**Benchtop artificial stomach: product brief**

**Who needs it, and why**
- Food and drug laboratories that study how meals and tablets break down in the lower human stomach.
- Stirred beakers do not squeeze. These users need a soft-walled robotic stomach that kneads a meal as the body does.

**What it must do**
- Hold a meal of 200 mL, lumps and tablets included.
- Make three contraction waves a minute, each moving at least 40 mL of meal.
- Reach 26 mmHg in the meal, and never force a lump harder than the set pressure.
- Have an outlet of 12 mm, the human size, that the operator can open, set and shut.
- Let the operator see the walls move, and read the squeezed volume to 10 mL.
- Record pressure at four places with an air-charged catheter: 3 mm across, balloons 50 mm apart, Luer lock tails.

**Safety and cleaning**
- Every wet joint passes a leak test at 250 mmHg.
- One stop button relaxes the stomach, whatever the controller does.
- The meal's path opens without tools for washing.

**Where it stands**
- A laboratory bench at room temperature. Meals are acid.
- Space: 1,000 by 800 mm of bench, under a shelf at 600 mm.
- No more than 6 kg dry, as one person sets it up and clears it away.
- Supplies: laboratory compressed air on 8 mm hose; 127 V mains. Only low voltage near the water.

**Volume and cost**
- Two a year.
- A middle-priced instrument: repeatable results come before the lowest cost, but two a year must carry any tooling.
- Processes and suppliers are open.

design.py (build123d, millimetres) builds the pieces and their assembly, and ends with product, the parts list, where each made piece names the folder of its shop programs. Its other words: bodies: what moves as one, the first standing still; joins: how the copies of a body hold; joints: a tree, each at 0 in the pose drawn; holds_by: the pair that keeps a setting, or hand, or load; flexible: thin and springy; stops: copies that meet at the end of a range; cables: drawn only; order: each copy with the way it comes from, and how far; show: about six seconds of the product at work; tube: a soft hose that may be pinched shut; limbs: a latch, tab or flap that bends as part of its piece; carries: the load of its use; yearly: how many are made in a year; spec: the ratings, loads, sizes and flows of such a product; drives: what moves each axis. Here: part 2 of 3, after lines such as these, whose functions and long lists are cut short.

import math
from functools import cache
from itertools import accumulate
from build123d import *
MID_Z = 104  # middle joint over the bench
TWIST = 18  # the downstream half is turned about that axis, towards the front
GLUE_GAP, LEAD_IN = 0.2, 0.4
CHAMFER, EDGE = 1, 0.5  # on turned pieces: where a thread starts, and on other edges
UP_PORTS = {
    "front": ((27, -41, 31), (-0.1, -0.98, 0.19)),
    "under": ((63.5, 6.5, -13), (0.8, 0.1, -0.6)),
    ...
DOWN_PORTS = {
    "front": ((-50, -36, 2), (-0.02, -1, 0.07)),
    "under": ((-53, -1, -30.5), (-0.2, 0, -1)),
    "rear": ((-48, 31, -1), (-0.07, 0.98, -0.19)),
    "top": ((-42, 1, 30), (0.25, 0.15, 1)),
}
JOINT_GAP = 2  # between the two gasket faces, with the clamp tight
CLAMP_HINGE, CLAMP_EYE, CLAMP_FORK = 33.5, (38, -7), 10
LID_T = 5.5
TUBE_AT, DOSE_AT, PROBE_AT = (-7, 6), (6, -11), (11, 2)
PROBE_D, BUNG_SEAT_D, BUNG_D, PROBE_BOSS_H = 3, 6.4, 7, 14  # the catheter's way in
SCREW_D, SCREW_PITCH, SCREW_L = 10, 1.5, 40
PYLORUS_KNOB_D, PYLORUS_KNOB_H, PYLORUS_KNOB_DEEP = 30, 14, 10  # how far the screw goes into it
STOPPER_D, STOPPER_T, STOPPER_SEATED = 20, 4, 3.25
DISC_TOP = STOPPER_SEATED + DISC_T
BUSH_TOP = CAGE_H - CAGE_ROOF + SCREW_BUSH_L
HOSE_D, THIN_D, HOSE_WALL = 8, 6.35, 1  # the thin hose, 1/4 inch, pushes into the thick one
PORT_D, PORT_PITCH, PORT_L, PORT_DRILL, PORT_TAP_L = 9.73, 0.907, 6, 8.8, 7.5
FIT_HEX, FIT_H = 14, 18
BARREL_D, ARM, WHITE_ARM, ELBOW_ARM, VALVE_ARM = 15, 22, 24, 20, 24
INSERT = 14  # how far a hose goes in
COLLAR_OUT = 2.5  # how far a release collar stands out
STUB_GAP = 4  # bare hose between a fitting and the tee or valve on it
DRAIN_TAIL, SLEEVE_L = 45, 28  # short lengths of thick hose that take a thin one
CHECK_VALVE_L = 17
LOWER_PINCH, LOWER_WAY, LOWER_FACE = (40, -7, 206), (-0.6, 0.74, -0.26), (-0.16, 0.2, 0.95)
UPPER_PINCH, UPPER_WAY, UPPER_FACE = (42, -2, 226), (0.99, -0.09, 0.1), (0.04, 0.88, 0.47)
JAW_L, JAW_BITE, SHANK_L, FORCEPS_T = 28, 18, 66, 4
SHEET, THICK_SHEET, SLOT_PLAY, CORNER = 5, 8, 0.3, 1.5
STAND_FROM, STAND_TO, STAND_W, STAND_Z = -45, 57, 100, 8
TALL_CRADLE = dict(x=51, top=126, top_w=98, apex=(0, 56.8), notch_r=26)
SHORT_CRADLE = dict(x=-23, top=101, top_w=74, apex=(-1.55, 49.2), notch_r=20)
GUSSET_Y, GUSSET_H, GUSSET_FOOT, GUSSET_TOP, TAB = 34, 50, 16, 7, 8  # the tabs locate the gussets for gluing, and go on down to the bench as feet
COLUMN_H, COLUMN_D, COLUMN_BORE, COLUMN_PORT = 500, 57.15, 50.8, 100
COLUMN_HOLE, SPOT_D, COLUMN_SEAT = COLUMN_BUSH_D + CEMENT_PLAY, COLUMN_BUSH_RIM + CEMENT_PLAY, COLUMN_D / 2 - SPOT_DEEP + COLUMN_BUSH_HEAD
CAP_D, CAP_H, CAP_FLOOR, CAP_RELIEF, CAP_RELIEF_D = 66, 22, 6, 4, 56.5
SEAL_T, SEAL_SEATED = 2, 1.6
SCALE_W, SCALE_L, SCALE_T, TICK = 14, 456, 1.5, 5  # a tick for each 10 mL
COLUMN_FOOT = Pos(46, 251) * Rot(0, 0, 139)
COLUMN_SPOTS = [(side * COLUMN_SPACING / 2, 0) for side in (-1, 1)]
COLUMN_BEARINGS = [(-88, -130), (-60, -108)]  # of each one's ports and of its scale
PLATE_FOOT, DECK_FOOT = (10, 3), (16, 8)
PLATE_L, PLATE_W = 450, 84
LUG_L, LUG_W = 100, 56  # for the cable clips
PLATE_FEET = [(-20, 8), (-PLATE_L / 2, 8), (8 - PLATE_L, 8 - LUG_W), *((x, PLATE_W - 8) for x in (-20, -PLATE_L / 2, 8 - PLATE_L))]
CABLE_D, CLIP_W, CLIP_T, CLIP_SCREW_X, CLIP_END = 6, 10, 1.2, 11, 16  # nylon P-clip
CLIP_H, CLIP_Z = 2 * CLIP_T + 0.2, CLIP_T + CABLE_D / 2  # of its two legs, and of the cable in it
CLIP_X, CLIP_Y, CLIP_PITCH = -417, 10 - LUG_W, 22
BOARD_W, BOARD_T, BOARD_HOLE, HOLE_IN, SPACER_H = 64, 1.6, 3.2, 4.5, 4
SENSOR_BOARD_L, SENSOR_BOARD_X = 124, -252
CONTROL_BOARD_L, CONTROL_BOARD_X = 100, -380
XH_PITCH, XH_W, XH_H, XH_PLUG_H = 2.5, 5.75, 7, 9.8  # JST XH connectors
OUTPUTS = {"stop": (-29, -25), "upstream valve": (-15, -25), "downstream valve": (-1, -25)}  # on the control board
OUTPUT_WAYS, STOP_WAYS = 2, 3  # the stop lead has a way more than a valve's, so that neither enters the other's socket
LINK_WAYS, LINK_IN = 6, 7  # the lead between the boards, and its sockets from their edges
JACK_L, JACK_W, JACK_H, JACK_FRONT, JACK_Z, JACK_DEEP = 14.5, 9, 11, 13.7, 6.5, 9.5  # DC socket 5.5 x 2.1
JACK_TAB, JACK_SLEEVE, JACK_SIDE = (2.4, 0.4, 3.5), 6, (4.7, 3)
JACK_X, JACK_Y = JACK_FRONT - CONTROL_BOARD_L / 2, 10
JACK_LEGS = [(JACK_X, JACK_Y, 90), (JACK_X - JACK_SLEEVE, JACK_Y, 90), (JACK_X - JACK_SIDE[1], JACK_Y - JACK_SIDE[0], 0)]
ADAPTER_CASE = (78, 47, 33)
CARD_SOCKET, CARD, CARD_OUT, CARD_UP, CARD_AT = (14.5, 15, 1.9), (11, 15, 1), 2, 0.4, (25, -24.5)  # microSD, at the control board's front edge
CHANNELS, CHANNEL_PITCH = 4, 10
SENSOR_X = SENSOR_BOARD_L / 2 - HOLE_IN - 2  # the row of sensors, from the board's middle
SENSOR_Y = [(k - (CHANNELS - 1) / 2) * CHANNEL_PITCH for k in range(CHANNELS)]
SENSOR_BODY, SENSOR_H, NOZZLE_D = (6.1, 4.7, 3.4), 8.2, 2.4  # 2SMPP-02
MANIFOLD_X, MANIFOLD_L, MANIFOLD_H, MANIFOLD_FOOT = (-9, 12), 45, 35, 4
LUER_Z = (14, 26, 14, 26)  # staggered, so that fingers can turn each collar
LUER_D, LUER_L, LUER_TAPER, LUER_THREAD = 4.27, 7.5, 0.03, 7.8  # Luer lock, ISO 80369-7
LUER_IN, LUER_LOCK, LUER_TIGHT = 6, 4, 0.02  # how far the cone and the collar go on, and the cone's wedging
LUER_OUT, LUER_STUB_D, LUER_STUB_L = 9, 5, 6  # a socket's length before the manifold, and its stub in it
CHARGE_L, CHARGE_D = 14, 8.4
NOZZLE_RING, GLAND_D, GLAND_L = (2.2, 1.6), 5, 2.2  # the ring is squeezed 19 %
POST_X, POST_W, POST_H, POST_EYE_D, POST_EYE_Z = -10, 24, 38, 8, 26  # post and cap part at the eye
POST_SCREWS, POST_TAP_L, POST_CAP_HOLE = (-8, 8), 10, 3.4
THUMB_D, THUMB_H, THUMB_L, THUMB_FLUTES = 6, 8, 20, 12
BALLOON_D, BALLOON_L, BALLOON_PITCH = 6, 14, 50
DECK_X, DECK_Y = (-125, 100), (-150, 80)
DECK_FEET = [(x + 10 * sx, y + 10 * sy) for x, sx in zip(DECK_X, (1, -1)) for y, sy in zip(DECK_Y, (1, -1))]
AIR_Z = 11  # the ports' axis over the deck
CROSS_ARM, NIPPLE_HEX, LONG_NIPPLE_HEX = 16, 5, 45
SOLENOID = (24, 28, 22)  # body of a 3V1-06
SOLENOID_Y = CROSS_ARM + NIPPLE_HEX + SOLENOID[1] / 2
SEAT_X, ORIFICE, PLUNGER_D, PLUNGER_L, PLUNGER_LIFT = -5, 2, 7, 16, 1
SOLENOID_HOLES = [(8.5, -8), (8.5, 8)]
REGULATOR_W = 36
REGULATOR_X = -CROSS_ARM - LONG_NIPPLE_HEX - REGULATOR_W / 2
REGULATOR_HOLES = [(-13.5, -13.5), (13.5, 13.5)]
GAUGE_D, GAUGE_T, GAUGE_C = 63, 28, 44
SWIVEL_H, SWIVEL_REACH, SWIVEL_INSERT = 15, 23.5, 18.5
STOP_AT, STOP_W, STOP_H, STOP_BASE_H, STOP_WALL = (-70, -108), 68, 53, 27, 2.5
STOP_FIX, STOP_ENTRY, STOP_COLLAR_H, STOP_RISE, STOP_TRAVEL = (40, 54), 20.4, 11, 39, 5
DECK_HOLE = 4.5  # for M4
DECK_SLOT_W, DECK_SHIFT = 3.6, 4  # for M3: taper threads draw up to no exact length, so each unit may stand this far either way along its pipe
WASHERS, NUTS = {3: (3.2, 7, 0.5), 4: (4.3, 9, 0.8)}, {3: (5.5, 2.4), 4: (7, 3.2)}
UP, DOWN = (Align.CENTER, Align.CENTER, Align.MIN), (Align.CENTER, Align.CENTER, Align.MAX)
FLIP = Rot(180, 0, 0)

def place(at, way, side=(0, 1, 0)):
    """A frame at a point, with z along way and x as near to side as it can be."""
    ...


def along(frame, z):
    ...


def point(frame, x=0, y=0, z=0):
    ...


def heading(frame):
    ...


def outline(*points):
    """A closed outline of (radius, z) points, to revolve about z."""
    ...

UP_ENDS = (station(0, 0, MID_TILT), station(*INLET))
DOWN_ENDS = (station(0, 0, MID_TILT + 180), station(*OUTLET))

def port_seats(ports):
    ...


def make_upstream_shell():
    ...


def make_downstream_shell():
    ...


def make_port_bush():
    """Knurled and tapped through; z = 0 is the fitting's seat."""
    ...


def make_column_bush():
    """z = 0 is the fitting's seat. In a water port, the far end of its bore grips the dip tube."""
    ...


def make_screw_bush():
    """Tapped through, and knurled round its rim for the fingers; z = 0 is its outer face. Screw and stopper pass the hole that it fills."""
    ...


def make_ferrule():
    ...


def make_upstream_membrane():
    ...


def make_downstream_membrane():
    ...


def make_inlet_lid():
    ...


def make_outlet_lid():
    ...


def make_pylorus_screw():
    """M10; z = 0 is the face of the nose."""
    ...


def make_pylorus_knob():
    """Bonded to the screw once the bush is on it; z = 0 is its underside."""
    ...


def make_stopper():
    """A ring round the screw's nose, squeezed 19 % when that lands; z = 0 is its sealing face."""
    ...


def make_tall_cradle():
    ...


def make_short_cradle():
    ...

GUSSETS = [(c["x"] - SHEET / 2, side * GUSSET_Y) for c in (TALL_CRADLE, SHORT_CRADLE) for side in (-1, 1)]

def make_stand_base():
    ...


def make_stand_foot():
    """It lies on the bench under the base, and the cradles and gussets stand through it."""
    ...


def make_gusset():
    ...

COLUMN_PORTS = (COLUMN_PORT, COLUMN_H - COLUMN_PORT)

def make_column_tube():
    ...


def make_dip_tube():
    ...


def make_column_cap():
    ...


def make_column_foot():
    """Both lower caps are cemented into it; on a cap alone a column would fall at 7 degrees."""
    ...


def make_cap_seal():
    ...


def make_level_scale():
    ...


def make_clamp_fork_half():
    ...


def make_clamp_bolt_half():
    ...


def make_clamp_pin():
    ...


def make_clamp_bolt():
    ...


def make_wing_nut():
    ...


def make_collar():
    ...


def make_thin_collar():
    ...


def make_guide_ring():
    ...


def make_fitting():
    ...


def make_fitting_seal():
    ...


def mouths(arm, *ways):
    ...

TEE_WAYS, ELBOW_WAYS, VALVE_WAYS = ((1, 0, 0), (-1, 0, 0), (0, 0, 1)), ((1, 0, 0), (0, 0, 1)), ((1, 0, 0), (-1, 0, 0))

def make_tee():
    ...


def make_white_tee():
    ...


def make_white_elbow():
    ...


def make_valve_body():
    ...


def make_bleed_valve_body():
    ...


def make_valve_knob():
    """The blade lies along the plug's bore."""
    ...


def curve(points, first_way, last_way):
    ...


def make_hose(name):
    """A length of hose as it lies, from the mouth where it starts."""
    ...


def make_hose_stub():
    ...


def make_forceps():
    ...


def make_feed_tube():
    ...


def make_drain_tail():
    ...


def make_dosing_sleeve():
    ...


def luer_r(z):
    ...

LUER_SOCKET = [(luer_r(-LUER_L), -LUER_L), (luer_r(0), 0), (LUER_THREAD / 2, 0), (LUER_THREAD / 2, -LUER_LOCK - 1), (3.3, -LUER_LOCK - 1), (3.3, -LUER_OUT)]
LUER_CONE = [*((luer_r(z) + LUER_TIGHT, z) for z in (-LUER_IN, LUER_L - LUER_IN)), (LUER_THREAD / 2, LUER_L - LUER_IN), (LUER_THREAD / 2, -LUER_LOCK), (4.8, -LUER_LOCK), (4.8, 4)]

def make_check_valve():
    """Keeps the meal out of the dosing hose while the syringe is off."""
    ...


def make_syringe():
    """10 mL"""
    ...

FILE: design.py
def make_syringe_plunger():
    with BuildPart() as part:
        revolve(outline((0, 6), (7.18, 9), (7.18, 16), (2.5, 16), (2.5, 86), (9, 86), (9, 88), (0, 88)))
    return part.part


# ---- Pressure measurement ----

def catheter_path():
    """From over the inlet lid, along the middle of both chambers, to just short of the pylorus."""
    top, foot = CATHETER_TOP.position, point(INLET_LID, *PROBE_AT, -4)
    middle = [point(UPSTREAM, 49, 3, 44), point(UPSTREAM, 31, 0, 17), point(MID_JOINT), point(DOWNSTREAM, -33, 0, -5), point(DOWNSTREAM, -57, 0, 7.5), point(OUTLET_JOINT, z=-14)]
    return Wire([Edge.make_line(top, foot), curve([foot, *middle], foot - top, heading(OUTLET_JOINT))]).translate(-top)


def make_catheter():
    path = catheter_path()
    with BuildPart() as part:
        with BuildSketch(Plane(path @ 0, z_dir=path % 0)):
            Circle(PROBE_D / 2)
        sweep(path=path)
        spots = [1 - (BALLOON_L / 2 + 2 + k * BALLOON_PITCH) / path.length for k in range(CHANNELS)]
        tip, r = BALLOON_L / 2, BALLOON_D / 2
        balloon = Solid.revolve(outline((0, -tip), (2, -tip), (r, 3 - tip), (r, tip - 3), (2, tip), (0, tip)), 360, Axis.Z)
        add([Plane(path @ s, z_dir=path % s).location * balloon for s in spots])
    return part.part


def make_bung():
    """Silicone; z = 0 lies on its boss."""
    with BuildPart() as part:
        revolve(outline((PROBE_D / 2 - 0.1, 2), (4.5, 2), (4.5, 0), (BUNG_D / 2, 0), (BUNG_D / 2, -5), (BUNG_SEAT_D / 2 - 0.3, -7), (PROBE_D / 2 - 0.1, -7)))
    return part.part


def board_holes(long):
    return [(sx * (long / 2 - HOLE_IN - 2), sy * (BOARD_W / 2 - HOLE_IN)) for sx in (-1, 1) for sy in (-1, 1)]


def bare_board(long, slots=()):
    with BuildPart() as part:
        with BuildSketch():
            Rectangle(long, BOARD_W)
            with Locations(*board_holes(long)):
                Circle(BOARD_HOLE / 2, mode=Mode.SUBTRACT)
            for x, y, turn in slots:
                with Locations((x, y)):
                    SlotOverall(3, 1, rotation=turn, mode=Mode.SUBTRACT)
        extrude(amount=BOARD_T)
    return part.part


def make_sensor_board():
    return bare_board(SENSOR_BOARD_L)


def make_control_board():
    return bare_board(CONTROL_BOARD_L, JACK_LEGS)


def xh_plug(ways):
    """Its two ribs run in slots of the socket, so that it enters one way only."""
    long = XH_PITCH * (ways - 1)
    with BuildPart() as part:
        with Locations((0, 0, 2)):
            Box(long + 3.2, XH_W - 1.6, XH_PLUG_H - 2, align=UP)
            with Locations(*[(x * long / 2, 0.6 - XH_W / 2) for x in (-1, 1)]):
                Box(1, 1, XH_PLUG_H - 2, align=UP)
    return part.part


def xh_socket(ways):
    with BuildPart() as part:
        Box(XH_PITCH * (ways - 1) + 4.9, XH_W, XH_H, align=UP)
        add(xh_plug(ways), mode=Mode.SUBTRACT)
    return part.part


def make_output_socket():
    return xh_socket(OUTPUT_WAYS)


def make_output_plug():
    return xh_plug(OUTPUT_WAYS)


def make_stop_socket():
    return xh_socket(STOP_WAYS)


def make_stop_plug():
    return xh_plug(STOP_WAYS)


def make_link_socket():
    return xh_socket(LINK_WAYS)


def make_link_plug():
    return xh_plug(LINK_WAYS)


JACK_MOUTH = place((0, -JACK_FRONT, JACK_Z), (0, -1, 0), (1, 0, 0))


def make_power_socket():
    """The centre pin's terminal is at the origin, and the plug enters from -y."""
    with BuildPart() as part:
        with Locations((0, -JACK_FRONT)):
            Box(JACK_W, 3.5, JACK_H, align=(Align.CENTER, Align.MIN, Align.MIN))
            Box(JACK_W, JACK_L, JACK_Z, align=(Align.CENTER, Align.MIN, Align.MIN))
        with Locations(JACK_MOUTH):
            Cylinder(0.9 * (JACK_H - JACK_Z), JACK_L, align=DOWN)
            Cylinder(3.2, JACK_DEEP, align=DOWN, mode=Mode.SUBTRACT)
        with Locations((JACK_SIDE[0], -JACK_SIDE[1])):
            Box(2 * JACK_TAB[1], JACK_TAB[0], 2 * JACK_TAB[2], mode=Mode.SUBTRACT)
    return part.part


def make_power_contacts():
    """The centre pin and the three terminals."""
    wide, thick, long = JACK_TAB
    with BuildPart() as part:
        with Locations(along(JACK_MOUTH, -1)):
            Cylinder(1, JACK_DEEP - 1, align=DOWN)
        fillet(part.edges().group_by(Axis.Y)[0], 0.6)
        with Locations((0, 0), (0, -JACK_SLEEVE)):
            Box(wide, thick, long, align=DOWN)
        with Locations((JACK_SIDE[0], -JACK_SIDE[1])):
            Box(thick, wide, 2 * long)
    return part.part


def make_power_plug():
    with BuildPart() as part:
        revolve(outline((1, -JACK_DEEP), (2.75, -JACK_DEEP), (2.75, 0), (5, 0), (5, 22), (3, 30), (0, 30), (0, 0), (1, 0)))
    return part.part


def make_card_socket():
    """The card goes in from -y."""
    with BuildPart() as part:
        Box(*CARD_SOCKET, align=UP)
        with Locations((0, -CARD_OUT, CARD_UP)):
            Box(*CARD, align=UP, mode=Mode.SUBTRACT)
    return part.part


def make_memory_card():
    with BuildPart() as part:
        Box(*CARD, align=UP)
    return part.part


def make_mains_adapter():
    """It lies on its back; the lead leaves at +x."""
    with BuildPart() as part:
        Box(*ADAPTER_CASE, align=UP)
        fillet(part.edges(), 3)
        with Locations((-16, 6.35, ADAPTER_CASE[2]), (-16, -6.35, ADAPTER_CASE[2])):
            Box(6.35, 1.5, 16, align=UP)  # NEMA 1-15 blades
    return part.part


def make_cable_clip():
    """The cable runs along y over the origin, and the screw is at +x."""
    with BuildPart() as part:
        with BuildSketch(Plane.XZ):
            with Locations((0, CLIP_Z)):
                Circle(CLIP_Z)
            Rectangle(CLIP_END, CLIP_H, align=(Align.MIN, Align.MIN))
            with Locations((0, CLIP_Z)):
                Circle(CABLE_D / 2, mode=Mode.SUBTRACT)
            with Locations((0, CLIP_T)):
                Rectangle(CLIP_END, CLIP_H - 2 * CLIP_T, align=(Align.MIN, Align.MIN), mode=Mode.SUBTRACT)
        extrude(amount=CLIP_W / 2, both=True)
        fillet(part.edges().filter_by(Axis.Z).group_by(Axis.X)[-1], 4)
        with Locations((CLIP_SCREW_X, 0)):
            Cylinder(2.2, CLIP_H, align=UP, mode=Mode.SUBTRACT)
    return part.part


def make_pressure_sensor():
    with BuildPart() as part:
        Box(*SENSOR_BODY, align=UP)
        Cylinder(NOZZLE_D / 2, SENSOR_H, align=UP)
        with Locations((0, 0, SENSOR_H)):
            Cylinder(0.5, 5, align=DOWN, mode=Mode.SUBTRACT)
    return part.part


def make_nozzle_seal():
    bore, cord = NOZZLE_RING
    with BuildPart() as part:
        Torus((bore + cord) / 2, cord / 2)
    return part.part


MANIFOLD_ROOF = SENSOR_BODY[2] + 0.3
LUER_MOUTHS = [place((MANIFOLD_X[1] + LUER_OUT, y, z), (1, 0, 0)) for y, z in zip(SENSOR_Y, LUER_Z)]
CHARGE_SEATS = [Pos(0, y, MANIFOLD_H) for y in SENSOR_Y]


def make_manifold():
    """Four channels, each a riser over a sensor's nozzle, with the catheter's port in front and the charging port on top."""
    roof, (back, face), gland, seat = MANIFOLD_ROOF, MANIFOLD_X, GLAND_D / 2, LUER_STUB_D / 2 + GLUE_GAP
    with BuildPart() as part:
        with BuildSketch():
            with Locations(((back + face) / 2, 0)):
                RectangleRounded(face - back, MANIFOLD_L, 2)
        extrude(amount=MANIFOLD_H)
        with BuildSketch():  # feet
            RectangleRounded(10, BOARD_W - 1, 2)
            with GridLocations(0, BOARD_W - 2 * HOLE_IN, 1, 2):
                Circle(1.8, mode=Mode.SUBTRACT)
        extrude(amount=MANIFOLD_FOOT)
        Box(2 * face, MANIFOLD_L - 6, roof, align=UP, mode=Mode.SUBTRACT)
        riser = outline((0, roof), (gland + LEAD_IN, roof), (gland, roof + LEAD_IN), (gland, roof + GLAND_L), (1.7, roof + GLAND_L), (1.7, SENSOR_H + 0.5), (0.5, SENSOR_H + 1.5), (0.5, MANIFOLD_H), (0, MANIFOLD_H))
        add([Pos(0, y) * Solid.revolve(riser, 360, Axis.Z) for y in SENSOR_Y], mode=Mode.SUBTRACT)
        mouth = outline((0, 0), (seat, 0), (seat, -LUER_STUB_L - 0.3), (0.4, -LUER_STUB_L - 1.3), (0.4, -face), (0, -face))
        add([frame * Solid.revolve(mouth, 360, Axis.Z) for frame in (*(along(luer, -LUER_OUT) for luer in LUER_MOUTHS), *CHARGE_SEATS)], mode=Mode.SUBTRACT)
    return part.part


def make_charging_valve():
    """z = 0 lies on the manifold; its slit septum is shut until a Luer cone is pushed in."""
    stub, body, lock = LUER_STUB_D / 2, CHARGE_D / 2, CHARGE_L - LUER_LOCK - 1
    with BuildPart() as part:
        revolve(outline((0.5, -LUER_STUB_L), (stub, -LUER_STUB_L), (stub, 0), (body, 0), (body, lock), (LUER_THREAD / 2, lock), (LUER_THREAD / 2, CHARGE_L),
                        (luer_r(0), CHARGE_L), (luer_r(0), CHARGE_L - EDGE), (0, CHARGE_L - EDGE), (0, 2), (0.5, 2)))
    return part.part


def make_luer_socket():
    end = -LUER_OUT - LUER_STUB_L
    with BuildPart() as part:
        revolve(outline((0.5, -LUER_L), *LUER_SOCKET, (LUER_STUB_D / 2, -LUER_OUT), (LUER_STUB_D / 2, end), (0.5, end)))
    return part.part


def make_luer_plug():
    """One of the catheter's four tails ends in this."""
    with BuildPart() as part:
        revolve(outline((0.5, -LUER_IN), *LUER_CONE, (1.6, 6), (1.6, 14), (0.8, 14), (0.8, 6), (0.5, 6)))
    return part.part


PLATE_HOLES = [(x + dx, PLATE_W / 2 + dy) for x, long in ((SENSOR_BOARD_X, SENSOR_BOARD_L), (CONTROL_BOARD_X, CONTROL_BOARD_L)) for dx, dy in board_holes(long)]
CLIPS = {name: (CLIP_X + k * CLIP_PITCH, CLIP_Y) for k, name in enumerate(OUTPUTS)}
CLIP_HOLES = [(x + CLIP_SCREW_X, y) for x, y in CLIPS.values()]
POST_Y = POST_W / 2 + 4


def make_instrument_plate():
    with BuildPart() as part:
        with BuildSketch() as plate:
            Rectangle(PLATE_L, PLATE_W, align=(Align.MAX, Align.MIN))
            with Locations((-PLATE_L, 0)):
                Rectangle(LUG_L, LUG_W, align=(Align.MIN, Align.MAX))
            fillet(plate.vertices(), 3)
            with Locations((POST_X, POST_Y)):
                Rectangle(THICK_SHEET + SLOT_PLAY, 2 * TAB + SLOT_PLAY, mode=Mode.SUBTRACT)
            for holes, d in ((PLATE_HOLES, 3), (CLIP_HOLES, 4)):
                with Locations(*holes):
                    Circle(d / 2, mode=Mode.SUBTRACT)
        extrude(amount=-THICK_SHEET)
    return part.part


def make_guide_post():
    """Leads the catheter level to the manifold; it is laid into the eye, and the cap keeps it there."""
    with BuildPart() as part:
        with BuildSketch():
            Rectangle(POST_W, POST_EYE_Z, align=(Align.CENTER, Align.MIN))
            Rectangle(2 * TAB, THICK_SHEET, align=(Align.CENTER, Align.MAX))
            with Locations((0, POST_EYE_Z)):
                Circle(POST_EYE_D / 2, mode=Mode.SUBTRACT)
        extrude(amount=THICK_SHEET)
        with Locations(*post_holes(POST_EYE_Z)):
            Cylinder(1.5, POST_TAP_L, align=DOWN, mode=Mode.SUBTRACT)  # M3
    return part.part


def post_holes(high):
    return [place((x, high, THICK_SHEET / 2), (0, 1, 0), (1, 0, 0)) for x in POST_SCREWS]


def make_post_cap():
    """It shares the post's origin."""
    with BuildPart() as part:
        with BuildSketch() as plate:
            with Locations((0, POST_EYE_Z)):
                Rectangle(POST_W, POST_H - POST_EYE_Z, align=(Align.CENTER, Align.MIN))
                Circle(POST_EYE_D / 2, mode=Mode.SUBTRACT)
            fillet(plate.vertices().group_by(Axis.Y)[-1], EDGE)
        extrude(amount=THICK_SHEET)
        with Locations(*post_holes(POST_H)):
            Cylinder(POST_CAP_HOLE / 2, POST_H - POST_EYE_Z, align=DOWN, mode=Mode.SUBTRACT)
    return part.part


def make_thumb_screw():
    """M3"""
    with BuildPart() as part:
        with BuildSketch():
            Circle(THUMB_D / 2)
            with PolarLocations(THUMB_D / 2, THUMB_FLUTES):
                Circle(0.3, mode=Mode.SUBTRACT)
        extrude(amount=THUMB_H)
        Cylinder(1.5, THUMB_L, align=DOWN)
    return part.part


# ---- Air ----

DECK_SLOTS = [(x, side * (SOLENOID_Y + y), 90) for side in (1, -1) for x, y in SOLENOID_HOLES] + [(REGULATOR_X + x, y, 0) for x, y in REGULATOR_HOLES]
DECK_M3 = [(x, y) for x, y, _ in DECK_SLOTS]
DECK_M4 = [(STOP_AT[0] + side * STOP_FIX[1] / 2, STOP_AT[1] + side * STOP_FIX[0] / 2) for side in (-1, 1)]


def make_valve_deck():
    with BuildPart() as part:
        with BuildSketch():
            with Locations((DECK_X[0], DECK_Y[0])):
                RectangleRounded(DECK_X[1] - DECK_X[0], DECK_Y[1] - DECK_Y[0], 6, align=(Align.MIN, Align.MIN))
            with Locations(*DECK_M4):
                Circle(DECK_HOLE / 2, mode=Mode.SUBTRACT)
            with Locations(*[Pos(x, y) * Rot(0, 0, turn) for x, y, turn in DECK_SLOTS]):
                SlotCenterToCenter(2 * DECK_SHIFT, DECK_SLOT_W, mode=Mode.SUBTRACT)
        extrude(amount=-THICK_SHEET)
    return part.part


def tapped_ports(frames):
    """1/8 inch ports, to be taken away."""
    return [frame * Solid.make_cylinder(PORT_D / 2, PORT_L + 2, Plane.XY.offset(-PORT_L - 2)) for frame in frames]


CROSS_PORTS = mouths(CROSS_ARM, (1, 0, 0), (-1, 0, 0)) + [place((0, s * CROSS_ARM, 0), (0, s, 0), (1, 0, 0)) for s in (1, -1)]
SOLENOID_SEAT = place((SEAT_X, 0, 0), (-1, 0, 0))
SOLENOID_PORTS = [place((0, s * SOLENOID[1] / 2, 0), (0, s, 0), (1, 0, 0)) for s in (1, -1)]
GLAND = place((-SOLENOID[0] / 2 - 15, 22, 26), (0, 1, 0), (1, 0, 0))
REGULATOR_PORTS = [place(Vector(way) * REGULATOR_W / 2 + (0, 0, AIR_Z), way, (0, 0, 1)) for way in ((1, 0, 0), (-1, 0, 0), (0, 1, 0))]


def make_cross():
    with BuildPart() as part:
        Box(16, 16, 16)
        with Locations(*CROSS_PORTS):
            Cylinder(7.2, CROSS_ARM, align=DOWN)
        with Locations(*CROSS_PORTS):
            Cylinder(3, CROSS_ARM, align=DOWN, mode=Mode.SUBTRACT)
        add(tapped_ports(CROSS_PORTS), mode=Mode.SUBTRACT)
    return part.part


def nipple(long):
    with BuildPart() as part:
        with BuildSketch():
            RegularPolygon(6, 6, major_radius=False)
        extrude(amount=long)
        with Locations((0, 0, -PORT_L)):
            Cylinder(PORT_D / 2, long + 2 * PORT_L, align=UP)
            Cylinder(3, long + 2 * PORT_L, align=UP, mode=Mode.SUBTRACT)
    return part.part


def make_nipple():
    return nipple(NIPPLE_HEX)


def make_long_nipple():
    return nipple(LONG_NIPPLE_HEX)


def make_solenoid_body():
    """Supply at -y, outlet at +y; the exhaust leaves through the coil's core at -x."""
    with BuildPart() as part:
        Box(*SOLENOID)
        chamfer(part.edges().filter_by(Axis.X), 1)
        with Locations(place((-SOLENOID[0] / 2, 0, 0), (-1, 0, 0))):
            Cylinder(4.5, 31, align=UP)
            with Locations((0, 0, 30)):
                Cylinder(7, 6, align=UP)
                Cylinder(2, 6, align=UP, mode=Mode.SUBTRACT)
        with Locations(*SOLENOID_HOLES):
            Cylinder(1.65, SOLENOID[2], mode=Mode.SUBTRACT)
        add(tapped_ports(SOLENOID_PORTS), mode=Mode.SUBTRACT)
        with Locations(SOLENOID_SEAT):
            Cylinder(PLUNGER_D / 2 + 0.05, PLUNGER_L + PLUNGER_LIFT, align=UP, mode=Mode.SUBTRACT)
            Cylinder(ORIFICE / 2, 50, align=UP, mode=Mode.SUBTRACT)  # exhaust
            Cylinder(ORIFICE / 2, ORIFICE / 2 - SEAT_X, align=DOWN, mode=Mode.SUBTRACT)
        with Locations(place((0, 0, 0), (0, -1, 0), (1, 0, 0)), place((SEAT_X - 1, 2.5, 0), (0.5, 1, 0), (0, 0, 1))):  # from the supply, and to the outlet
            Cylinder(ORIFICE / 2, 7, align=UP, mode=Mode.SUBTRACT)
    return part.part


def make_solenoid_plunger():
    """At rest its spring holds it on the supply's seat, and the column vents along its flats; drawn in, it shuts the exhaust instead."""
    with BuildPart() as part:
        Cylinder(PLUNGER_D / 2, PLUNGER_L, align=UP)
        Box(PLUNGER_D - 3, PLUNGER_D, PLUNGER_L, align=UP, mode=Mode.INTERSECT)
    return part.part


def make_solenoid_coil():
    """z = 0 at the valve's axis; its DIN plug stands on top, with the gland towards +y."""
    with BuildPart() as part:
        with Locations((-SOLENOID[0] / 2 - 15, 0, 0)):
            Box(30, 22, 21)
            with Locations((0, 0, 10.5)):
                Box(26, 20, 26, align=UP)
        chamfer(part.edges().filter_by(Axis.Z), 1)
        with Locations(GLAND):
            Cylinder(7, 12, align=DOWN)
            Cylinder(CABLE_D / 2, 12, align=DOWN, mode=Mode.SUBTRACT)
        Cylinder(4.5, 100, rotation=(0, 90, 0), mode=Mode.SUBTRACT)
    return part.part


SWIVEL_MOUTH = place((SWIVEL_REACH, 0, SWIVEL_H), (1, 0, 0))


def make_swivel_stud():
    with BuildPart() as part:
        with BuildSketch():
            RegularPolygon(6.5, 6, major_radius=False)
        extrude(amount=5)
        revolve(outline((0, -PORT_L), (PORT_D / 2 - EDGE, -PORT_L), (PORT_D / 2, EDGE - PORT_L), (PORT_D / 2, 0), (3.8, 0), (3.8, 9), (0, 9)))
        Cylinder(2.8, 2 * SWIVEL_H, mode=Mode.SUBTRACT)
    return part.part


def make_swivel_body():
    with BuildPart() as part:
        with Locations((0, 0, SWIVEL_H)):
            Sphere(BARREL_D / 2)
            Cylinder(BARREL_D / 2, SWIVEL_H - 5.1, align=DOWN)
        with Locations(along(SWIVEL_MOUTH, -COLLAR_OUT)):
            Cylinder(BARREL_D / 2, SWIVEL_REACH - COLLAR_OUT, align=DOWN)
            Cylinder(HOSE_D / 2 + 1, 6, align=DOWN, mode=Mode.SUBTRACT)
        with Locations(SWIVEL_MOUTH):
            Cylinder(HOSE_D / 2 + 0.1, SWIVEL_INSERT, align=DOWN, mode=Mode.SUBTRACT)
            Cylinder(2.8, SWIVEL_REACH, align=DOWN, mode=Mode.SUBTRACT)
        Cylinder(2.8, SWIVEL_H, align=UP, mode=Mode.SUBTRACT)
        Cylinder(3.85, 9.1, align=UP, mode=Mode.SUBTRACT)
    return part.part


def make_swivel_collar():
    r = HOSE_D / 2
    with BuildPart() as part:
        revolve(SWIVEL_MOUTH * outline((r + 0.1, 0), (r + 1.7, 0), (r + 2, -0.3), (r + 2, -1.4), (r + 0.95, -1.4), (r + 0.95, -7), (r + 0.1, -7)), SWIVEL_MOUTH.z_axis)
    return part.part


def make_regulator():
    with BuildPart() as part:
        Box(REGULATOR_W, REGULATOR_W, 2 * AIR_Z, align=UP)
        fillet(part.edges().filter_by(Axis.Z), 3)
        revolve(outline((0, 2 * AIR_Z), (15, 2 * AIR_Z), (15, 30), (10, 46), (10, 50), (4, 50), (4, 54), (11, 54), (11, 68), (10, 69), (0, 69)))
        with Locations(*REGULATOR_HOLES):
            Cylinder(1.65, 2 * AIR_Z, align=UP, mode=Mode.SUBTRACT)
        add(tapped_ports(REGULATOR_PORTS), mode=Mode.SUBTRACT)
    return part.part


def make_relief_valve():
    with BuildPart() as part:
        with BuildSketch():
            RegularPolygon(7, 6, major_radius=False)
        extrude(amount=7)
        revolve(outline((0, -PORT_L), (PORT_D / 2, -PORT_L), (PORT_D / 2, 0), (6, 0), (6, 24), (3, 26), (3, 30), (0, 30)))
        with Locations((0, 0, 14)):
            Cylinder(1.5, 14, rotation=(90, 0, 0), mode=Mode.SUBTRACT)
    return part.part


def make_gauge_case():
    """It lies on its back; the stem points to -x from the origin."""
    with BuildPart() as part:
        with Locations((GAUGE_C, 0, -9.5)):
            Cylinder(GAUGE_D / 2, GAUGE_T, align=UP)
        fillet(part.edges().filter_by(GeomType.CIRCLE), 1.5)
        Box(16, 14, 14, align=(Align.MIN, Align.CENTER, Align.CENTER))
        with Locations(place((0, 0, 0), (-1, 0, 0))):
            Cylinder(PORT_D / 2, PORT_L, align=UP)
        with Locations((GAUGE_C, 0, GAUGE_T - 14)):
            Cylinder(GAUGE_D / 2 - 2.5, 5, align=UP, mode=Mode.SUBTRACT)
            with Locations(Rot(0, 0, 135)):
                Cylinder(2, 2, align=UP)
                with Locations((8, 0, 1)):
                    Box(30, 1.2, 0.8, align=UP)  # pointer
    return part.part


def make_gauge_dial():
    with BuildPart() as part:
        with BuildSketch():
            Circle(GAUGE_D / 2 - 2.5)
            Circle(2, mode=Mode.SUBTRACT)
            with PolarLocations(GAUGE_D / 2 - 7, 17, -135, 270, endpoint=True):  # a tick for each 10 mbar
                Rectangle(4, 0.7, mode=Mode.SUBTRACT)
        extrude(amount=0.5)
    return part.part


STOP_ENTRIES = [place((0, side * STOP_W / 2, STOP_BASE_H / 2), (0, side, 0), (1, 0, 0)) for side in (1, -1)]


def stop_box_half(z0, z1, floor):
    with BuildPart() as part:
        with BuildSketch(Plane.XY.offset(z0)):
            RectangleRounded(STOP_W, STOP_W, 5)
        extrude(amount=z1 - z0)
        with BuildSketch(Plane.XY.offset(z0 + STOP_WALL * floor)):
            RectangleRounded(STOP_W - 2 * STOP_WALL, STOP_W - 2 * STOP_WALL, 3.75)
        extrude(amount=z1 - z0 - STOP_WALL, mode=Mode.SUBTRACT)
    return part.part


def make_stop_base():
    with BuildPart() as part:
        add(stop_box_half(0, STOP_BASE_H, True))
        with GridLocations(*STOP_FIX, 2, 2):
            Cylinder(2.25, STOP_WALL, align=UP, mode=Mode.SUBTRACT)
        with Locations(*STOP_ENTRIES):
            Cylinder(STOP_ENTRY / 2, STOP_WALL, align=DOWN, mode=Mode.SUBTRACT)
    return part.part


def make_stop_lid():
    with BuildPart() as part:
        add(stop_box_half(STOP_BASE_H, STOP_H, False))
        fillet(part.edges().group_by(Axis.Z)[-1], 2)
        with Locations((0, 0, STOP_H)):
            Cylinder(11.1, STOP_WALL, align=DOWN, mode=Mode.SUBTRACT)
            with GridLocations(STOP_W - 13, STOP_W - 13, 2, 2):  # sunk lid screws
                Cylinder(3, 1.5, align=DOWN, mode=Mode.SUBTRACT)
    return part.part


def make_stop_collar():
    under, top = STOP_H - STOP_WALL, STOP_H + STOP_COLLAR_H
    with BuildPart() as part:
        revolve(outline((0, STOP_H - 10), (11, STOP_H - 10), (11, STOP_H - 9), (14.5, STOP_H - 9), (14.5, under), (11, under), (11, STOP_H), (14.75, STOP_H), (14.75, top), (0, top)))
        fillet(part.edges().group_by(Axis.Z)[-1], 1.2)
        with Locations((0, 0, top)):
            Cylinder(9.15, STOP_TRAVEL + 1, align=DOWN, mode=Mode.SUBTRACT)
    return part.part


def make_stop_head():
    with BuildPart() as part:
        with Locations((0, 0, STOP_H + STOP_RISE)):
            Cylinder(20, 19, align=DOWN)
            fillet(part.edges().group_by(Axis.Z)[-1], 9.5)
            fillet(part.edges().group_by(Axis.Z)[0], 1.5)
            Cylinder(9, STOP_RISE - STOP_COLLAR_H + 0.8, align=DOWN)
    return part.part


@cache
def snap_fingers():
    """Six fingers that catch behind the wall of the stop button's box; z = 0 is its outside."""
    r = STOP_ENTRY / 2 - 0.1
    with BuildPart() as part:
        revolve(outline((r - 1.2, 0), (r, 0), (r, -STOP_WALL), (r + 0.6, -STOP_WALL - 0.2), (r - 0.5, -8.7), (r - 1.2, -8.7)))
        with Locations((0, 0, -0.8)):
            with PolarLocations(r, 6):
                Box(6, 2, 8, align=DOWN, mode=Mode.SUBTRACT)
    return part.part


def make_entry_plug():
    with BuildPart() as part:
        Cylinder(12, 1.5, align=UP)
        add(snap_fingers())
    return part.part


def make_stop_gland():
    with BuildPart() as part:
        with BuildSketch():
            RegularPolygon(12, 6, major_radius=False)
        extrude(amount=16)
        revolve(outline((0, 0), (11, 0), (11, 20), (7, 25), (0, 25)))
        Cylinder(CABLE_D / 2, 25, align=UP, mode=Mode.SUBTRACT)
        add(snap_fingers())
    return part.part


# ---- Standard parts ----

def cap_screw(d, long):
    """ISO 4762"""
    head, key = {3: (5.5, 2.5), 4: (7, 3)}[d]
    with BuildPart() as part:
        Cylinder(head / 2, d, align=UP)
        Cylinder(d / 2, long, align=DOWN)
        with BuildSketch(Plane.XY.offset(d)):
            RegularPolygon(key / 2, 6, major_radius=False)
        extrude(amount=-0.55 * d, mode=Mode.SUBTRACT)
    return part.part


def make_spacer():
    with BuildPart() as part:
        Cylinder(3, SPACER_H, align=UP)
        Cylinder(1.6, SPACER_H, align=UP, mode=Mode.SUBTRACT)
    return part.part


def washer(d):
    """ISO 7089"""
    bore, big, thick = WASHERS[d]
    with BuildPart() as part:
        Cylinder(big / 2, thick, align=UP)
        Cylinder(bore / 2, thick, align=UP, mode=Mode.SUBTRACT)
    return part.part


def hex_nut(d, insert=0):
    """ISO 4032, or with a nylon insert ISO 10511"""
    flats, high = NUTS[d]
    with BuildPart() as part:
        with BuildSketch():
            RegularPolygon(flats / 2, 6, major_radius=False)
        extrude(amount=high)
        if insert:
            with Locations((0, 0, high)):
                Cone(flats / 2 - 0.15, flats / 2 - 0.55, insert, align=UP)
        Cylinder(d / 2, high + insert, align=UP, mode=Mode.SUBTRACT)
    return part.part


def rubber_foot(d, high):
    with BuildPart() as part:
        Cone(0.42 * d, d / 2, high, align=DOWN)
    return part.part

# ---- Where everything lies ----

UPSTREAM = Pos(0, 0, MID_Z)
DOWNSTREAM = UPSTREAM * UP_ENDS[0] * Rot(0, 0, TWIST) * UP_ENDS[0].inverse()
MID_JOINT, INLET_JOINT, OUTLET_JOINT = UPSTREAM * UP_ENDS[0], UPSTREAM * UP_ENDS[1], DOWNSTREAM * DOWN_ENDS[1]
INLET_LID, OUTLET_LID = along(INLET_JOINT, JOINT_GAP / 2), along(OUTLET_JOINT, JOINT_GAP / 2)
FERRULES = [along(frame, JOINT_GAP / 2) for frame in (MID_JOINT, INLET_JOINT * FLIP, MID_JOINT * FLIP, OUTLET_JOINT * FLIP)]
CLAMPS = [MID_JOINT * Rot(0, 0, 176), INLET_JOINT * Rot(0, 0, 152) * FLIP, OUTLET_JOINT * Rot(0, 0, 243)]
WING_TURN = [10, 15, 60]

COLUMNS = [(point(COLUMN_FOOT, *spot), *bearings) for spot, bearings in zip(COLUMN_SPOTS, COLUMN_BEARINGS)]
COLUMN_FEET = [Pos(at) * Pos(0, 0, CAP_FLOOR + SEAL_SEATED) * Rot(0, 0, bearing) for at, bearing, _ in COLUMNS]
SEATS = {
    **{"up " + name: UPSTREAM * seat for name, seat in zip(UP_PORTS, port_seats(UP_PORTS))},
    **{"down " + name: DOWNSTREAM * seat for name, seat in zip(DOWN_PORTS, port_seats(DOWN_PORTS))},
    **{f"{name} {job}": foot * place((COLUMN_SEAT, 0, z), (1, 0, 0)) for name, foot in zip(("up", "down"), COLUMN_FEET) for job, z in zip(("water", "air"), COLUMN_PORTS)},
}
SHELL_BUSHES = {f"{name} {port}": wall for name, ports, wall in (("up", UP_PORTS, "Upstream shell-1"), ("down", DOWN_PORTS, "Downstream shell-1")) for port in ports}
COLUMN_BUSHES = {f"{name} {job}": f"Column tube-{k}" for k, name in enumerate(("up", "down"), 1) for job in ("water", "air")}
PORT = {name: along(seat, FIT_H) for name, seat in SEATS.items()}


def tee_on(mouth, run):
    """A tee whose branch sits on a mouth by a stub of hose."""
    return place(point(mouth, z=STUB_GAP + ARM), -heading(mouth), run)


def valve_on(mouth, knob):
    """A valve that sits on a mouth by a stub of hose."""
    way = heading(mouth)
    return place(point(mouth, z=STUB_GAP + VALVE_ARM), way.cross(Vector(knob)).cross(way), -way)


# A tee's z is its branch and its x its run; a valve's z is its knob
TEES = {
    "up front": place((46, -104, 139), (-0.59, 0.81, 0.06), (0.69, 0.54, -0.48)),
    "up under": tee_on(PORT["up under"], (0.42, -0.84, 0.34)),
    "up rear": place((42, 93, 92), (-0.26, -0.97, 0.04), (0.04, 0.09, 1)),
    "up inner": place((-64, 46, 154), (0.93, 0.26, -0.28), (0.27, -1, -0.13)),
    "down under": tee_on(PORT["down under"], (0.1, -0.97, -0.24)),
    "down side": place((-102, 90, 102), (-0.2, -0.6, 0.76), (0.5, -0.72, -0.46)),
}
TEES["up feed"] = tee_on(TEES["up rear"] * mouths(ARM, *TEE_WAYS)[0], (0.4, 0.92, -0.04))  # shares the upstream column between both rings
WHITE_TEE = place((51, -101, 164), (-0.07, 0.97, 0.18), (0.99, 0.09, -0.08))
WHITE_ELBOW = place((-44, -95, 74), (0.07, 0.86, 0.5), (-0.3, 0.5, -0.81))
BLEED_VALVE = place((-57, -76, 173), (-0.85, 0, -0.52), (-0.11, -0.98, 0.18))
# With "feed" and "up feed" shut, the stomach can be opened and the columns keep their water. Each circuit is filled and emptied through its free end, "drain" or the bleed valve.
# The jackets are bled with the air on, the upstream one through "vent"
VALVES = {
    "feed": place((-61, 124, 92), (-0.99, 0.16, 0.06), (-0.15, -0.98, 0.12)),
    "drain": place((-281, 255, 66), (0.25, -0.95, 0.15), (0.8, 0.28, 0.48)),
    "up feed": valve_on(PORT["up water"], (0, 0, 1)),
    "vent": valve_on(PORT["up vent"], (0, 0, -1)),
}
SHUT = ("drain", "vent")  # in a run
TEE = {name: [frame * m for m in mouths(ARM, *TEE_WAYS)] for name, frame in TEES.items()}
WHITE = [WHITE_TEE * m for m in mouths(WHITE_ARM, *TEE_WAYS)]

ELBOW = [WHITE_ELBOW * m for m in mouths(ELBOW_ARM, *ELBOW_WAYS)]
BLEED = [BLEED_VALVE * m for m in mouths(VALVE_ARM, *VALVE_WAYS)]
VALVE = {name: [frame * m for m in mouths(VALVE_ARM, *VALVE_WAYS)] for name, frame in VALVES.items()}
BLEED_SPLICE = place((-24, -136, 171), (-0.96, -0.09, 0.26))  # where the thin hose is pushed into the thick one
STUBS = [PORT["up under"], TEE["up rear"][0], PORT["down under"], PORT["up water"], PORT["up vent"]]
DRAIN_SPLICE = VALVE["drain"][1] * Pos(0, 0, DRAIN_TAIL - INSERT)

PLATE = Pos(-112, 150, PLATE_FOOT[1] + THICK_SHEET) * Rot(0, 0, -38)
SENSOR_BOARD, CONTROL_BOARD = [PLATE * Pos(x, PLATE_W / 2, SPACER_H) for x in (SENSOR_BOARD_X, CONTROL_BOARD_X)]
MANIFOLD = SENSOR_BOARD * Pos(SENSOR_X, 0, BOARD_T)
OUTPUT = {name: CONTROL_BOARD * Pos(*at, BOARD_T) for name, at in OUTPUTS.items()}
LINK = [board * Pos(x, 0, BOARD_T) * Rot(0, 0, 90) for board, x in ((CONTROL_BOARD, CONTROL_BOARD_L / 2 - LINK_IN), (SENSOR_BOARD, LINK_IN - SENSOR_BOARD_L / 2))]
POWER_SOCKET = CONTROL_BOARD * Pos(JACK_X, JACK_Y, BOARD_T) * Rot(0, 0, -90)
POWER_PLUG = POWER_SOCKET * JACK_MOUTH
CARD_READER = CONTROL_BOARD * Pos(*CARD_AT, BOARD_T)
ADAPTER = Pos(-580, 330) * Rot(0, 0, 100)
POST = PLATE * place((POST_X - THICK_SHEET / 2, POST_Y, 0), (1, 0, 0))
DECK = Pos(-440, 10, DECK_FOOT[1] + THICK_SHEET)
AIR = along(DECK, AIR_Z)
SOLENOIDS = [AIR * Pos(0, SOLENOID_Y), AIR * FLIP * Pos(0, SOLENOID_Y)]
SWIVELS = [frame * place((0, SOLENOID[1] / 2, 0), (0, 1, 0), way) for frame, way in zip(SOLENOIDS, ((1, 0, 1), (1, 0, 0)))]
AIR_OUT = [along(frame * SWIVEL_MOUTH, INSERT - SWIVEL_INSERT) for frame in SWIVELS]
COILS = [AIR * Pos(0, side * SOLENOID_Y) for side in (1, -1)]
REGULATOR = DECK * Pos(REGULATOR_X, 0)
SEATS["supply"] = REGULATOR * place((-REGULATOR_W / 2, 0, AIR_Z), (-1, 0, 0))
PORT["supply"] = along(SEATS["supply"], FIT_H)  # the laboratory's air line pushes in here
STOP = DECK * Pos(*STOP_AT) * Rot(0, 0, 90)

FEED_TUBE = place(point(INLET_LID, *TUBE_AT, LID_T), heading(INLET_LID), [-v for v in LOWER_WAY])
CATHETER_TOP = INLET_LID * Pos(*PROBE_AT, LID_T + PROBE_BOSS_H + 6)
TAILS = MANIFOLD * place((100, 0, sum(LUER_Z) / CHANNELS), (-1, 0, 0))
DOSING_SLEEVE = INLET_LID * Pos(*DOSE_AT, LID_T)
SYRINGE = Pos(-26, 122, 115) * FLIP  # doses the digestive juices through a check valve

BLUE, LIGHT_BLUE, CLEAR = "#1f86e0 plastic", "#6db8e3 plastic", "#dedbd0 plastic"
# The hoses keep 6 or more from the circle that each wing nut sweeps
HOSES = {  # diameter, finish, from, to, and the points between
    "Front port hose": (HOSE_D, BLUE, PORT["up front"], TEE["up front"][2]),
    "Front ring hose": (HOSE_D, BLUE, TEE["up front"][0], TEE["up under"][0], (75, -78, 119), (96, -48, 104), (110, -23, 82)),
    "Rear ring hose": (HOSE_D, BLUE, TEE["up under"][1], TEE["up rear"][1], (72, 56, 37), (49, 82, 43)),
    "Lower rear hose": (HOSE_D, BLUE, PORT["up rear"], TEE["up rear"][2]),
    "Bleed hose": (HOSE_D, BLUE, TEE["up front"][1], along(BLEED_SPLICE, -INSERT) * FLIP, (9, -129, 160)),
    "Thin bleed hose": (THIN_D, CLEAR, BLEED[0], BLEED_SPLICE, (-52, -125, 178)),
    "Upper port hose": (HOSE_D, BLUE, PORT["up upper"], WHITE[2]),
    "Outer loop hose": (HOSE_D, BLUE, WHITE[0], PORT["up outer"], (108, -87, 160), (141, -56, 154), (145, -29, 146), (133, -10, 143)),
    "Cross hose": (HOSE_D, BLUE, WHITE[1], TEE["up inner"][0], (3, -101, 165), (-26, -74, 163), (-36, -48, 165), (-55, 0, 148), (-56, 7, 148)),
    "Inner loop hose": (HOSE_D, BLUE, TEE["up inner"][1], PORT["up inner"], (-63, 140, 171), (-19, 156, 159), (-4, 127, 101), (-49, 59, 117), (-33, 41, 143)),
    "Upper rear hose": (HOSE_D, BLUE, TEE["up inner"][2], TEE["up feed"][1], (-18, 52, 143), (9, 52, 141)),
    "Upstream feed hose": (HOSE_D, BLUE, TEE["up feed"][0], VALVE["up feed"][1], (113, 145, 165), (137, 98, 169), (108, 72, 131)),
    "Elbow hose": (HOSE_D, BLUE, PORT["down front"], ELBOW[1]),
    "Lower ring hose": (HOSE_D, BLUE, ELBOW[0], TEE["down under"][0], (-57, -72, 44)),
    "Side ring hose": (HOSE_D, BLUE, TEE["down under"][1], TEE["down side"][0], (-69, 54, 54), (-79, 62, 79)),
    "Arch hose": (HOSE_D, BLUE, TEE["down side"][2], PORT["down top"], (-114, 65, 141), (-111, 59, 162), (-85, 53, 188), (-44, 46, 192), (-24, 16, 190), (-28, -9, 174)),
    "Drain hose": (HOSE_D, LIGHT_BLUE, TEE["down side"][1], VALVE["drain"][0], (-139, 144, 118), (-170, 190, 115), (-204, 236, 106)),
    "Thin drain hose": (THIN_D, CLEAR, DRAIN_SPLICE, (-430, 262, 3.3), (-367, 239, 21), (-402, 250, 11)),
    "Dosing hose": (THIN_D, CLEAR, along(DOSING_SLEEVE, SLEEVE_L), along(SYRINGE * FLIP, CHECK_VALVE_L + INSERT), (56, 4, 252), (51, 9, 277), (37, 27, 295), (20, 50, 296), (0, 77, 281), (-23, 105, 244), (-29, 120, 192)),
    "Rear port hose": (HOSE_D, BLUE, PORT["down rear"], VALVE["feed"][0]),
    "Downstream feed hose": (HOSE_D, BLUE, VALVE["feed"][1], PORT["down water"], (-39, 175, 86), (21, 184, 91), (41, 205, 103)),
    "Upstream air hose": (HOSE_D, LIGHT_BLUE, PORT["up air"], AIR_OUT[0], (52, 118, 400), (-13, 113, 361), (-69, 118, 324), (-138, 111, 271), (-207, 96, 214), (-269, 85, 165), (-309, 78, 139)),
    "Downstream air hose": (HOSE_D, BLUE, PORT["down air"], AIR_OUT[1], (54, 196, 400), (77, 147, 370), (84, 102, 325), (71, 55, 281), (36, -10, 230), (1, -56, 194), (-33, -93, 166), (-59, -118, 143), (-84, -136, 122), (-124, -147, 92), (-165, -140, 66), (-214, -110, 45), (-291, -70, 30)),
}
FORCEPS = [place(at, face, way) * Pos(JAW_BITE, 0, 0) for at, way, face in ((LOWER_PINCH, LOWER_WAY, LOWER_FACE), (UPPER_PINCH, UPPER_WAY, UPPER_FACE))]


if __name__ == "__main__":
    fitting, collar, ring, tee, knob, forceps, cap = make_fitting(), make_collar(), make_guide_ring(), make_tee(), make_valve_knob(), make_forceps(), make_column_cap()
    fork_half, bolt_half, pin, bolt, nut = make_clamp_fork_half(), make_clamp_bolt_half(), make_clamp_pin(), make_clamp_bolt(), make_wing_nut()
    ferrule, gusset, tube, seal, strip, stub, valve, thin = make_ferrule(), make_gusset(), make_column_tube(), make_cap_seal(), make_level_scale(), make_hose_stub(), make_valve_body(), make_thin_collar()
    spacer, sensor, o_ring, luer_socket, luer_plug, clip = make_spacer(), make_pressure_sensor(), make_nozzle_seal(), make_luer_socket(), make_luer_plug(), make_cable_clip()
    short, block, coil, plunger = make_nipple(), make_solenoid_body(), make_solenoid_coil(), make_solenoid_plunger()
    port_bush, column_bush, dip, fitting_seal, charging_valve = make_port_bush(), make_column_bush(), make_dip_tube(), make_fitting_seal(), make_charging_valve()
    m3x12, m3x16, m3x35, m4x12, m4x16 = cap_screw(3, 12), cap_screw(3, 16), cap_screw(3, 35), cap_screw(4, 12), cap_screw(4, 16)
    under_deck = lambda at: DECK * Pos(*at, -THICK_SHEET) * FLIP
    hose = lambda name: Pos(HOSES[name][2].position) * make_hose(name)
    upright = lambda c: place((c["x"] - SHEET / 2, 0, 0), (1, 0, 0))
    column_ends = [end for low in COLUMN_FEET for end in (low, along(low, COLUMN_H) * FLIP)]
    assembly = Compound(children=[
        Pos(0, 0, STAND_Z) * make_stand_base(),  # Stand base-1
        upright(TALL_CRADLE) * make_tall_cradle(),  # Tall cradle-1
        upright(SHORT_CRADLE) * make_short_cradle(),  # Short cradle-1
        Pos() * make_stand_foot(),  # Stand foot-1
        *[Pos(x, y + SHEET / 2, STAND_Z + SHEET) * Rot(90, 0, 0) * gusset for x, y in GUSSETS],  # Gusset
        UPSTREAM * make_upstream_shell(),  # Upstream shell-1
        DOWNSTREAM * make_downstream_shell(),  # Downstream shell-1
        *[SEATS[name] * port_bush for name in SHELL_BUSHES],  # Port bush
        *[frame * ferrule for frame in FERRULES],  # Ferrule
        UPSTREAM * make_upstream_membrane(),  # Upstream membrane-1
        DOWNSTREAM * make_downstream_membrane(),  # Downstream membrane-1
        INLET_LID * make_inlet_lid(),  # Inlet lid-1
        OUTLET_LID * make_outlet_lid(),  # Outlet lid-1
        along(OUTLET_LID, BUSH_TOP) * make_screw_bush(),  # Screw bush-1
        along(OUTLET_LID, LID_T + STOPPER_SEATED - STOPPER_T) * make_stopper(),  # Stopper-1
        along(OUTLET_LID, LID_T) * make_pylorus_screw(),  # Pylorus screw-1
        along(OUTLET_LID, LID_T + DISC_TOP + SCREW_L - PYLORUS_KNOB_DEEP) * make_pylorus_knob(),  # Pylorus knob-1
        *[frame * fork_half for frame in CLAMPS],  # Clamp fork half
        *[frame * bolt_half for frame in CLAMPS],  # Clamp bolt half
        *[frame * Pos(*at) * pin for frame in CLAMPS for at in ((-CLAMP_HINGE, 0), CLAMP_EYE)],  # Clamp pin
        *[frame * Pos(*CLAMP_EYE) * bolt for frame in CLAMPS],  # Clamp bolt
        *[frame * Pos(CLAMP_EYE[0], CLAMP_FORK) * Rot(-90, 0, turn) * nut for frame, turn in zip(CLAMPS, WING_TURN)],  # Wing nut
        FEED_TUBE * make_feed_tube(),  # Feed tube-1
        *[frame * forceps for frame in FORCEPS],  # Forceps
        COLUMN_FOOT * make_column_foot(),  # Column foot-1
        *[low * tube for low in COLUMN_FEET],  # Column tube
        *[SEATS[name] * column_bush for name in COLUMN_BUSHES],  # Column bush
        *[low * dip for low in COLUMN_FEET],  # Dip tube
        *[along(end, -CAP_FLOOR - SEAL_SEATED) * cap for end in column_ends],  # Column cap
        *[along(end, -SEAL_SEATED) * seal for end in column_ends],  # Cap seal
        *[Pos(at) * Rot(0, 0, bearing) * place((COLUMN_D / 2, 0, (COLUMN_H - SCALE_L) / 2 + CAP_FLOOR), (1, 0, 0)) * strip for at, _, bearing in COLUMNS],  # Level scale
        *[seat * fitting for seat in SEATS.values()],  # Fitting
        *[seat * fitting_seal for seat in SEATS.values()],  # Fitting seal
        *[mouth * collar for mouth in PORT.values()],  # Fitting collar
        *[frame * tee for frame in TEES.values()],  # Tee
        *[mouth * ring for three in TEE.values() for mouth in three],  # Tee ring
        *[mouth * collar for three in TEE.values() for mouth in three],  # Tee collar
        WHITE_TEE * make_white_tee(),  # White tee-1
        *[mouth * ring for mouth in WHITE],  # White tee ring
        *[mouth * collar for mouth in WHITE],  # White tee collar
        WHITE_ELBOW * make_white_elbow(),  # White elbow-1
        *[mouth * collar for mouth in ELBOW],  # White elbow collar
        BLEED_VALVE * make_bleed_valve_body(),  # Bleed valve body-1
        BLEED_VALVE * Rot(0, 0, 90) * knob,  # Bleed valve knob-1
        *[mouth * thin for mouth in BLEED],  # Bleed valve collar
        *[frame * valve for frame in VALVES.values()],  # Hand valve body
        *[frame * Rot(0, 0, 90 * (name in SHUT)) * knob for name, frame in VALVES.items()],  # Hand valve knob
        *[mouth * collar for two in VALVE.values() for mouth in two],  # Hand valve collar
        *[along(mouth, -INSERT) * stub for mouth in STUBS],  # Hose stub
        along(VALVE["drain"][1], -INSERT) * make_drain_tail(),  # Drain tail-1
        DOSING_SLEEVE * make_dosing_sleeve(),  # Dosing sleeve-1
        hose("Front port hose"),  # Front port hose-1
        hose("Front ring hose"),  # Front ring hose-1
        hose("Rear ring hose"),  # Rear ring hose-1
        hose("Lower rear hose"),  # Lower rear hose-1
        hose("Bleed hose"),  # Bleed hose-1
        hose("Thin bleed hose"),  # Thin bleed hose-1
        hose("Upper port hose"),  # Upper port hose-1
        hose("Outer loop hose"),  # Outer loop hose-1
        hose("Cross hose"),  # Cross hose-1
        hose("Inner loop hose"),  # Inner loop hose-1
        hose("Upper rear hose"),  # Upper rear hose-1
        hose("Upstream feed hose"),  # Upstream feed hose-1
        hose("Elbow hose"),  # Elbow hose-1
        hose("Lower ring hose"),  # Lower ring hose-1
        hose("Side ring hose"),  # Side ring hose-1
        hose("Arch hose"),  # Arch hose-1
        hose("Drain hose"),  # Drain hose-1
        hose("Thin drain hose"),  # Thin drain hose-1
        hose("Dosing hose"),  # Dosing hose-1
        hose("Rear port hose"),  # Rear port hose-1
        hose("Downstream feed hose"),  # Downstream feed hose-1
        hose("Upstream air hose"),  # Upstream air hose-1
        hose("Downstream air hose"),  # Downstream air hose-1
        SYRINGE * make_check_valve(),  # Check valve-1
        SYRINGE * make_syringe(),  # Syringe barrel-1
        SYRINGE * make_syringe_plunger(),  # Syringe plunger-1
        INLET_LID * Pos(*PROBE_AT, LID_T + PROBE_BOSS_H) * make_bung(),  # Bung-1
        Pos(CATHETER_TOP.position) * make_catheter(),  # Catheter-1
        PLATE * make_instrument_plate(),  # Instrument plate-1
        POST * make_guide_post(),  # Guide post-1
        POST * make_post_cap(),  # Post cap-1
        *[POST * hole * make_thumb_screw() for hole in post_holes(POST_H)],  # Thumb screw
        *[PLATE * Pos(*at) * spacer for at in PLATE_HOLES],  # Spacer
        SENSOR_BOARD * make_sensor_board(),  # Sensor board-1
        CONTROL_BOARD * make_control_board(),  # Control board-1
        OUTPUT["stop"] * make_stop_socket(),  # Stop socket-1
        OUTPUT["stop"] * make_stop_plug(),  # Stop plug-1
        *[frame * make_output_socket() for name, frame in OUTPUT.items() if name != "stop"],  # Output socket
        *[frame * make_output_plug() for name, frame in OUTPUT.items() if name != "stop"],  # Output plug
        *[frame * make_link_socket() for frame in LINK],  # Link socket
        *[frame * make_link_plug() for frame in LINK],  # Link plug
        POWER_SOCKET * make_power_socket(),  # Power socket-1
        POWER_SOCKET * make_power_contacts(),  # Power contacts-1
        CARD_READER * make_card_socket(),  # Card socket-1
        CARD_READER * Pos(0, -CARD_OUT, CARD_UP) * make_memory_card(),  # Memory card-1
        POWER_PLUG * make_power_plug(),  # Power plug-1
        ADAPTER * make_mains_adapter(),  # Mains adapter-1
        *[MANIFOLD * Pos(0, y) * sensor for y in SENSOR_Y],  # Pressure sensor
        *[MANIFOLD * Pos(0, y, MANIFOLD_ROOF + (LEAD_IN + GLAND_L) / 2) * o_ring for y in SENSOR_Y],  # Nozzle seal
        MANIFOLD * make_manifold(),  # Manifold-1
        *[MANIFOLD * frame * luer_socket for frame in LUER_MOUTHS],  # Luer socket
        *[MANIFOLD * frame * luer_plug for frame in LUER_MOUTHS],  # Luer plug
        *[MANIFOLD * frame * charging_valve for frame in CHARGE_SEATS],  # Charging valve
        *[PLATE * Pos(*at, SPACER_H + BOARD_T) * m3x12 for at in PLATE_HOLES[:2] + PLATE_HOLES[4:]],  # Board screw
        *[PLATE * Pos(*at, SPACER_H + BOARD_T + MANIFOLD_FOOT) * m3x16 for at in PLATE_HOLES[2:4]],  # Manifold screw
        *[PLATE * Pos(*at) * clip for at in CLIPS.values()],  # Cable clip
        *[PLATE * Pos(*at, CLIP_H) * washer(4) for at in CLIP_HOLES],  # Clip washer
        *[PLATE * Pos(*at, CLIP_H + WASHERS[4][2]) * m4x12 for at in CLIP_HOLES],  # Clip screw
        *[PLATE * Pos(*at, -THICK_SHEET) * rubber_foot(*PLATE_FOOT) for at in PLATE_FEET],  # Plate foot
        DECK * make_valve_deck(),  # Valve deck-1
        *[DECK * Pos(*at, -THICK_SHEET) * rubber_foot(*DECK_FOOT) for at in DECK_FEET],  # Deck foot
        AIR * make_cross(),  # Cross-1
        *[AIR * port * short for port in CROSS_PORTS[2:]],  # Nipple
        AIR * CROSS_PORTS[1] * make_long_nipple(),  # Long nipple-1
        AIR * Pos(CROSS_ARM, 0) * make_gauge_case(),  # Gauge case-1
        AIR * Pos(CROSS_ARM + GAUGE_C, 0, GAUGE_T - 14) * make_gauge_dial(),  # Gauge dial-1
        *[frame * block for frame in SOLENOIDS],  # Solenoid body
        *[frame * SOLENOID_SEAT * plunger for frame in SOLENOIDS],  # Solenoid plunger
        *[frame * coil for frame in COILS],  # Solenoid coil
        *[frame * make_swivel_stud() for frame in SWIVELS],  # Push-in elbow stud
        *[frame * make_swivel_body() for frame in SWIVELS],  # Push-in elbow body
        *[frame * make_swivel_collar() for frame in SWIVELS],  # Push-in elbow collar
        REGULATOR * make_regulator(),  # Regulator-1
        REGULATOR * REGULATOR_PORTS[2] * make_relief_valve(),  # Relief valve-1
        *[DECK * Pos(*at, 2 * AIR_Z) * m3x35 for at in DECK_M3],  # Deck screw
        *[under_deck(at) * washer(3) for at in DECK_M3],  # Deck washer
        *[along(under_deck(at), WASHERS[3][2]) * hex_nut(3, insert=1.6) for at in DECK_M3],  # Deck nut
        STOP * make_stop_base(),  # Emergency stop base-1
        STOP * make_stop_lid(),  # Emergency stop lid-1
        STOP * make_stop_collar(),  # Emergency stop collar-1
        STOP * make_stop_head(),  # Emergency stop head-1
        STOP * STOP_ENTRIES[0] * make_stop_gland(),  # Cable gland-1
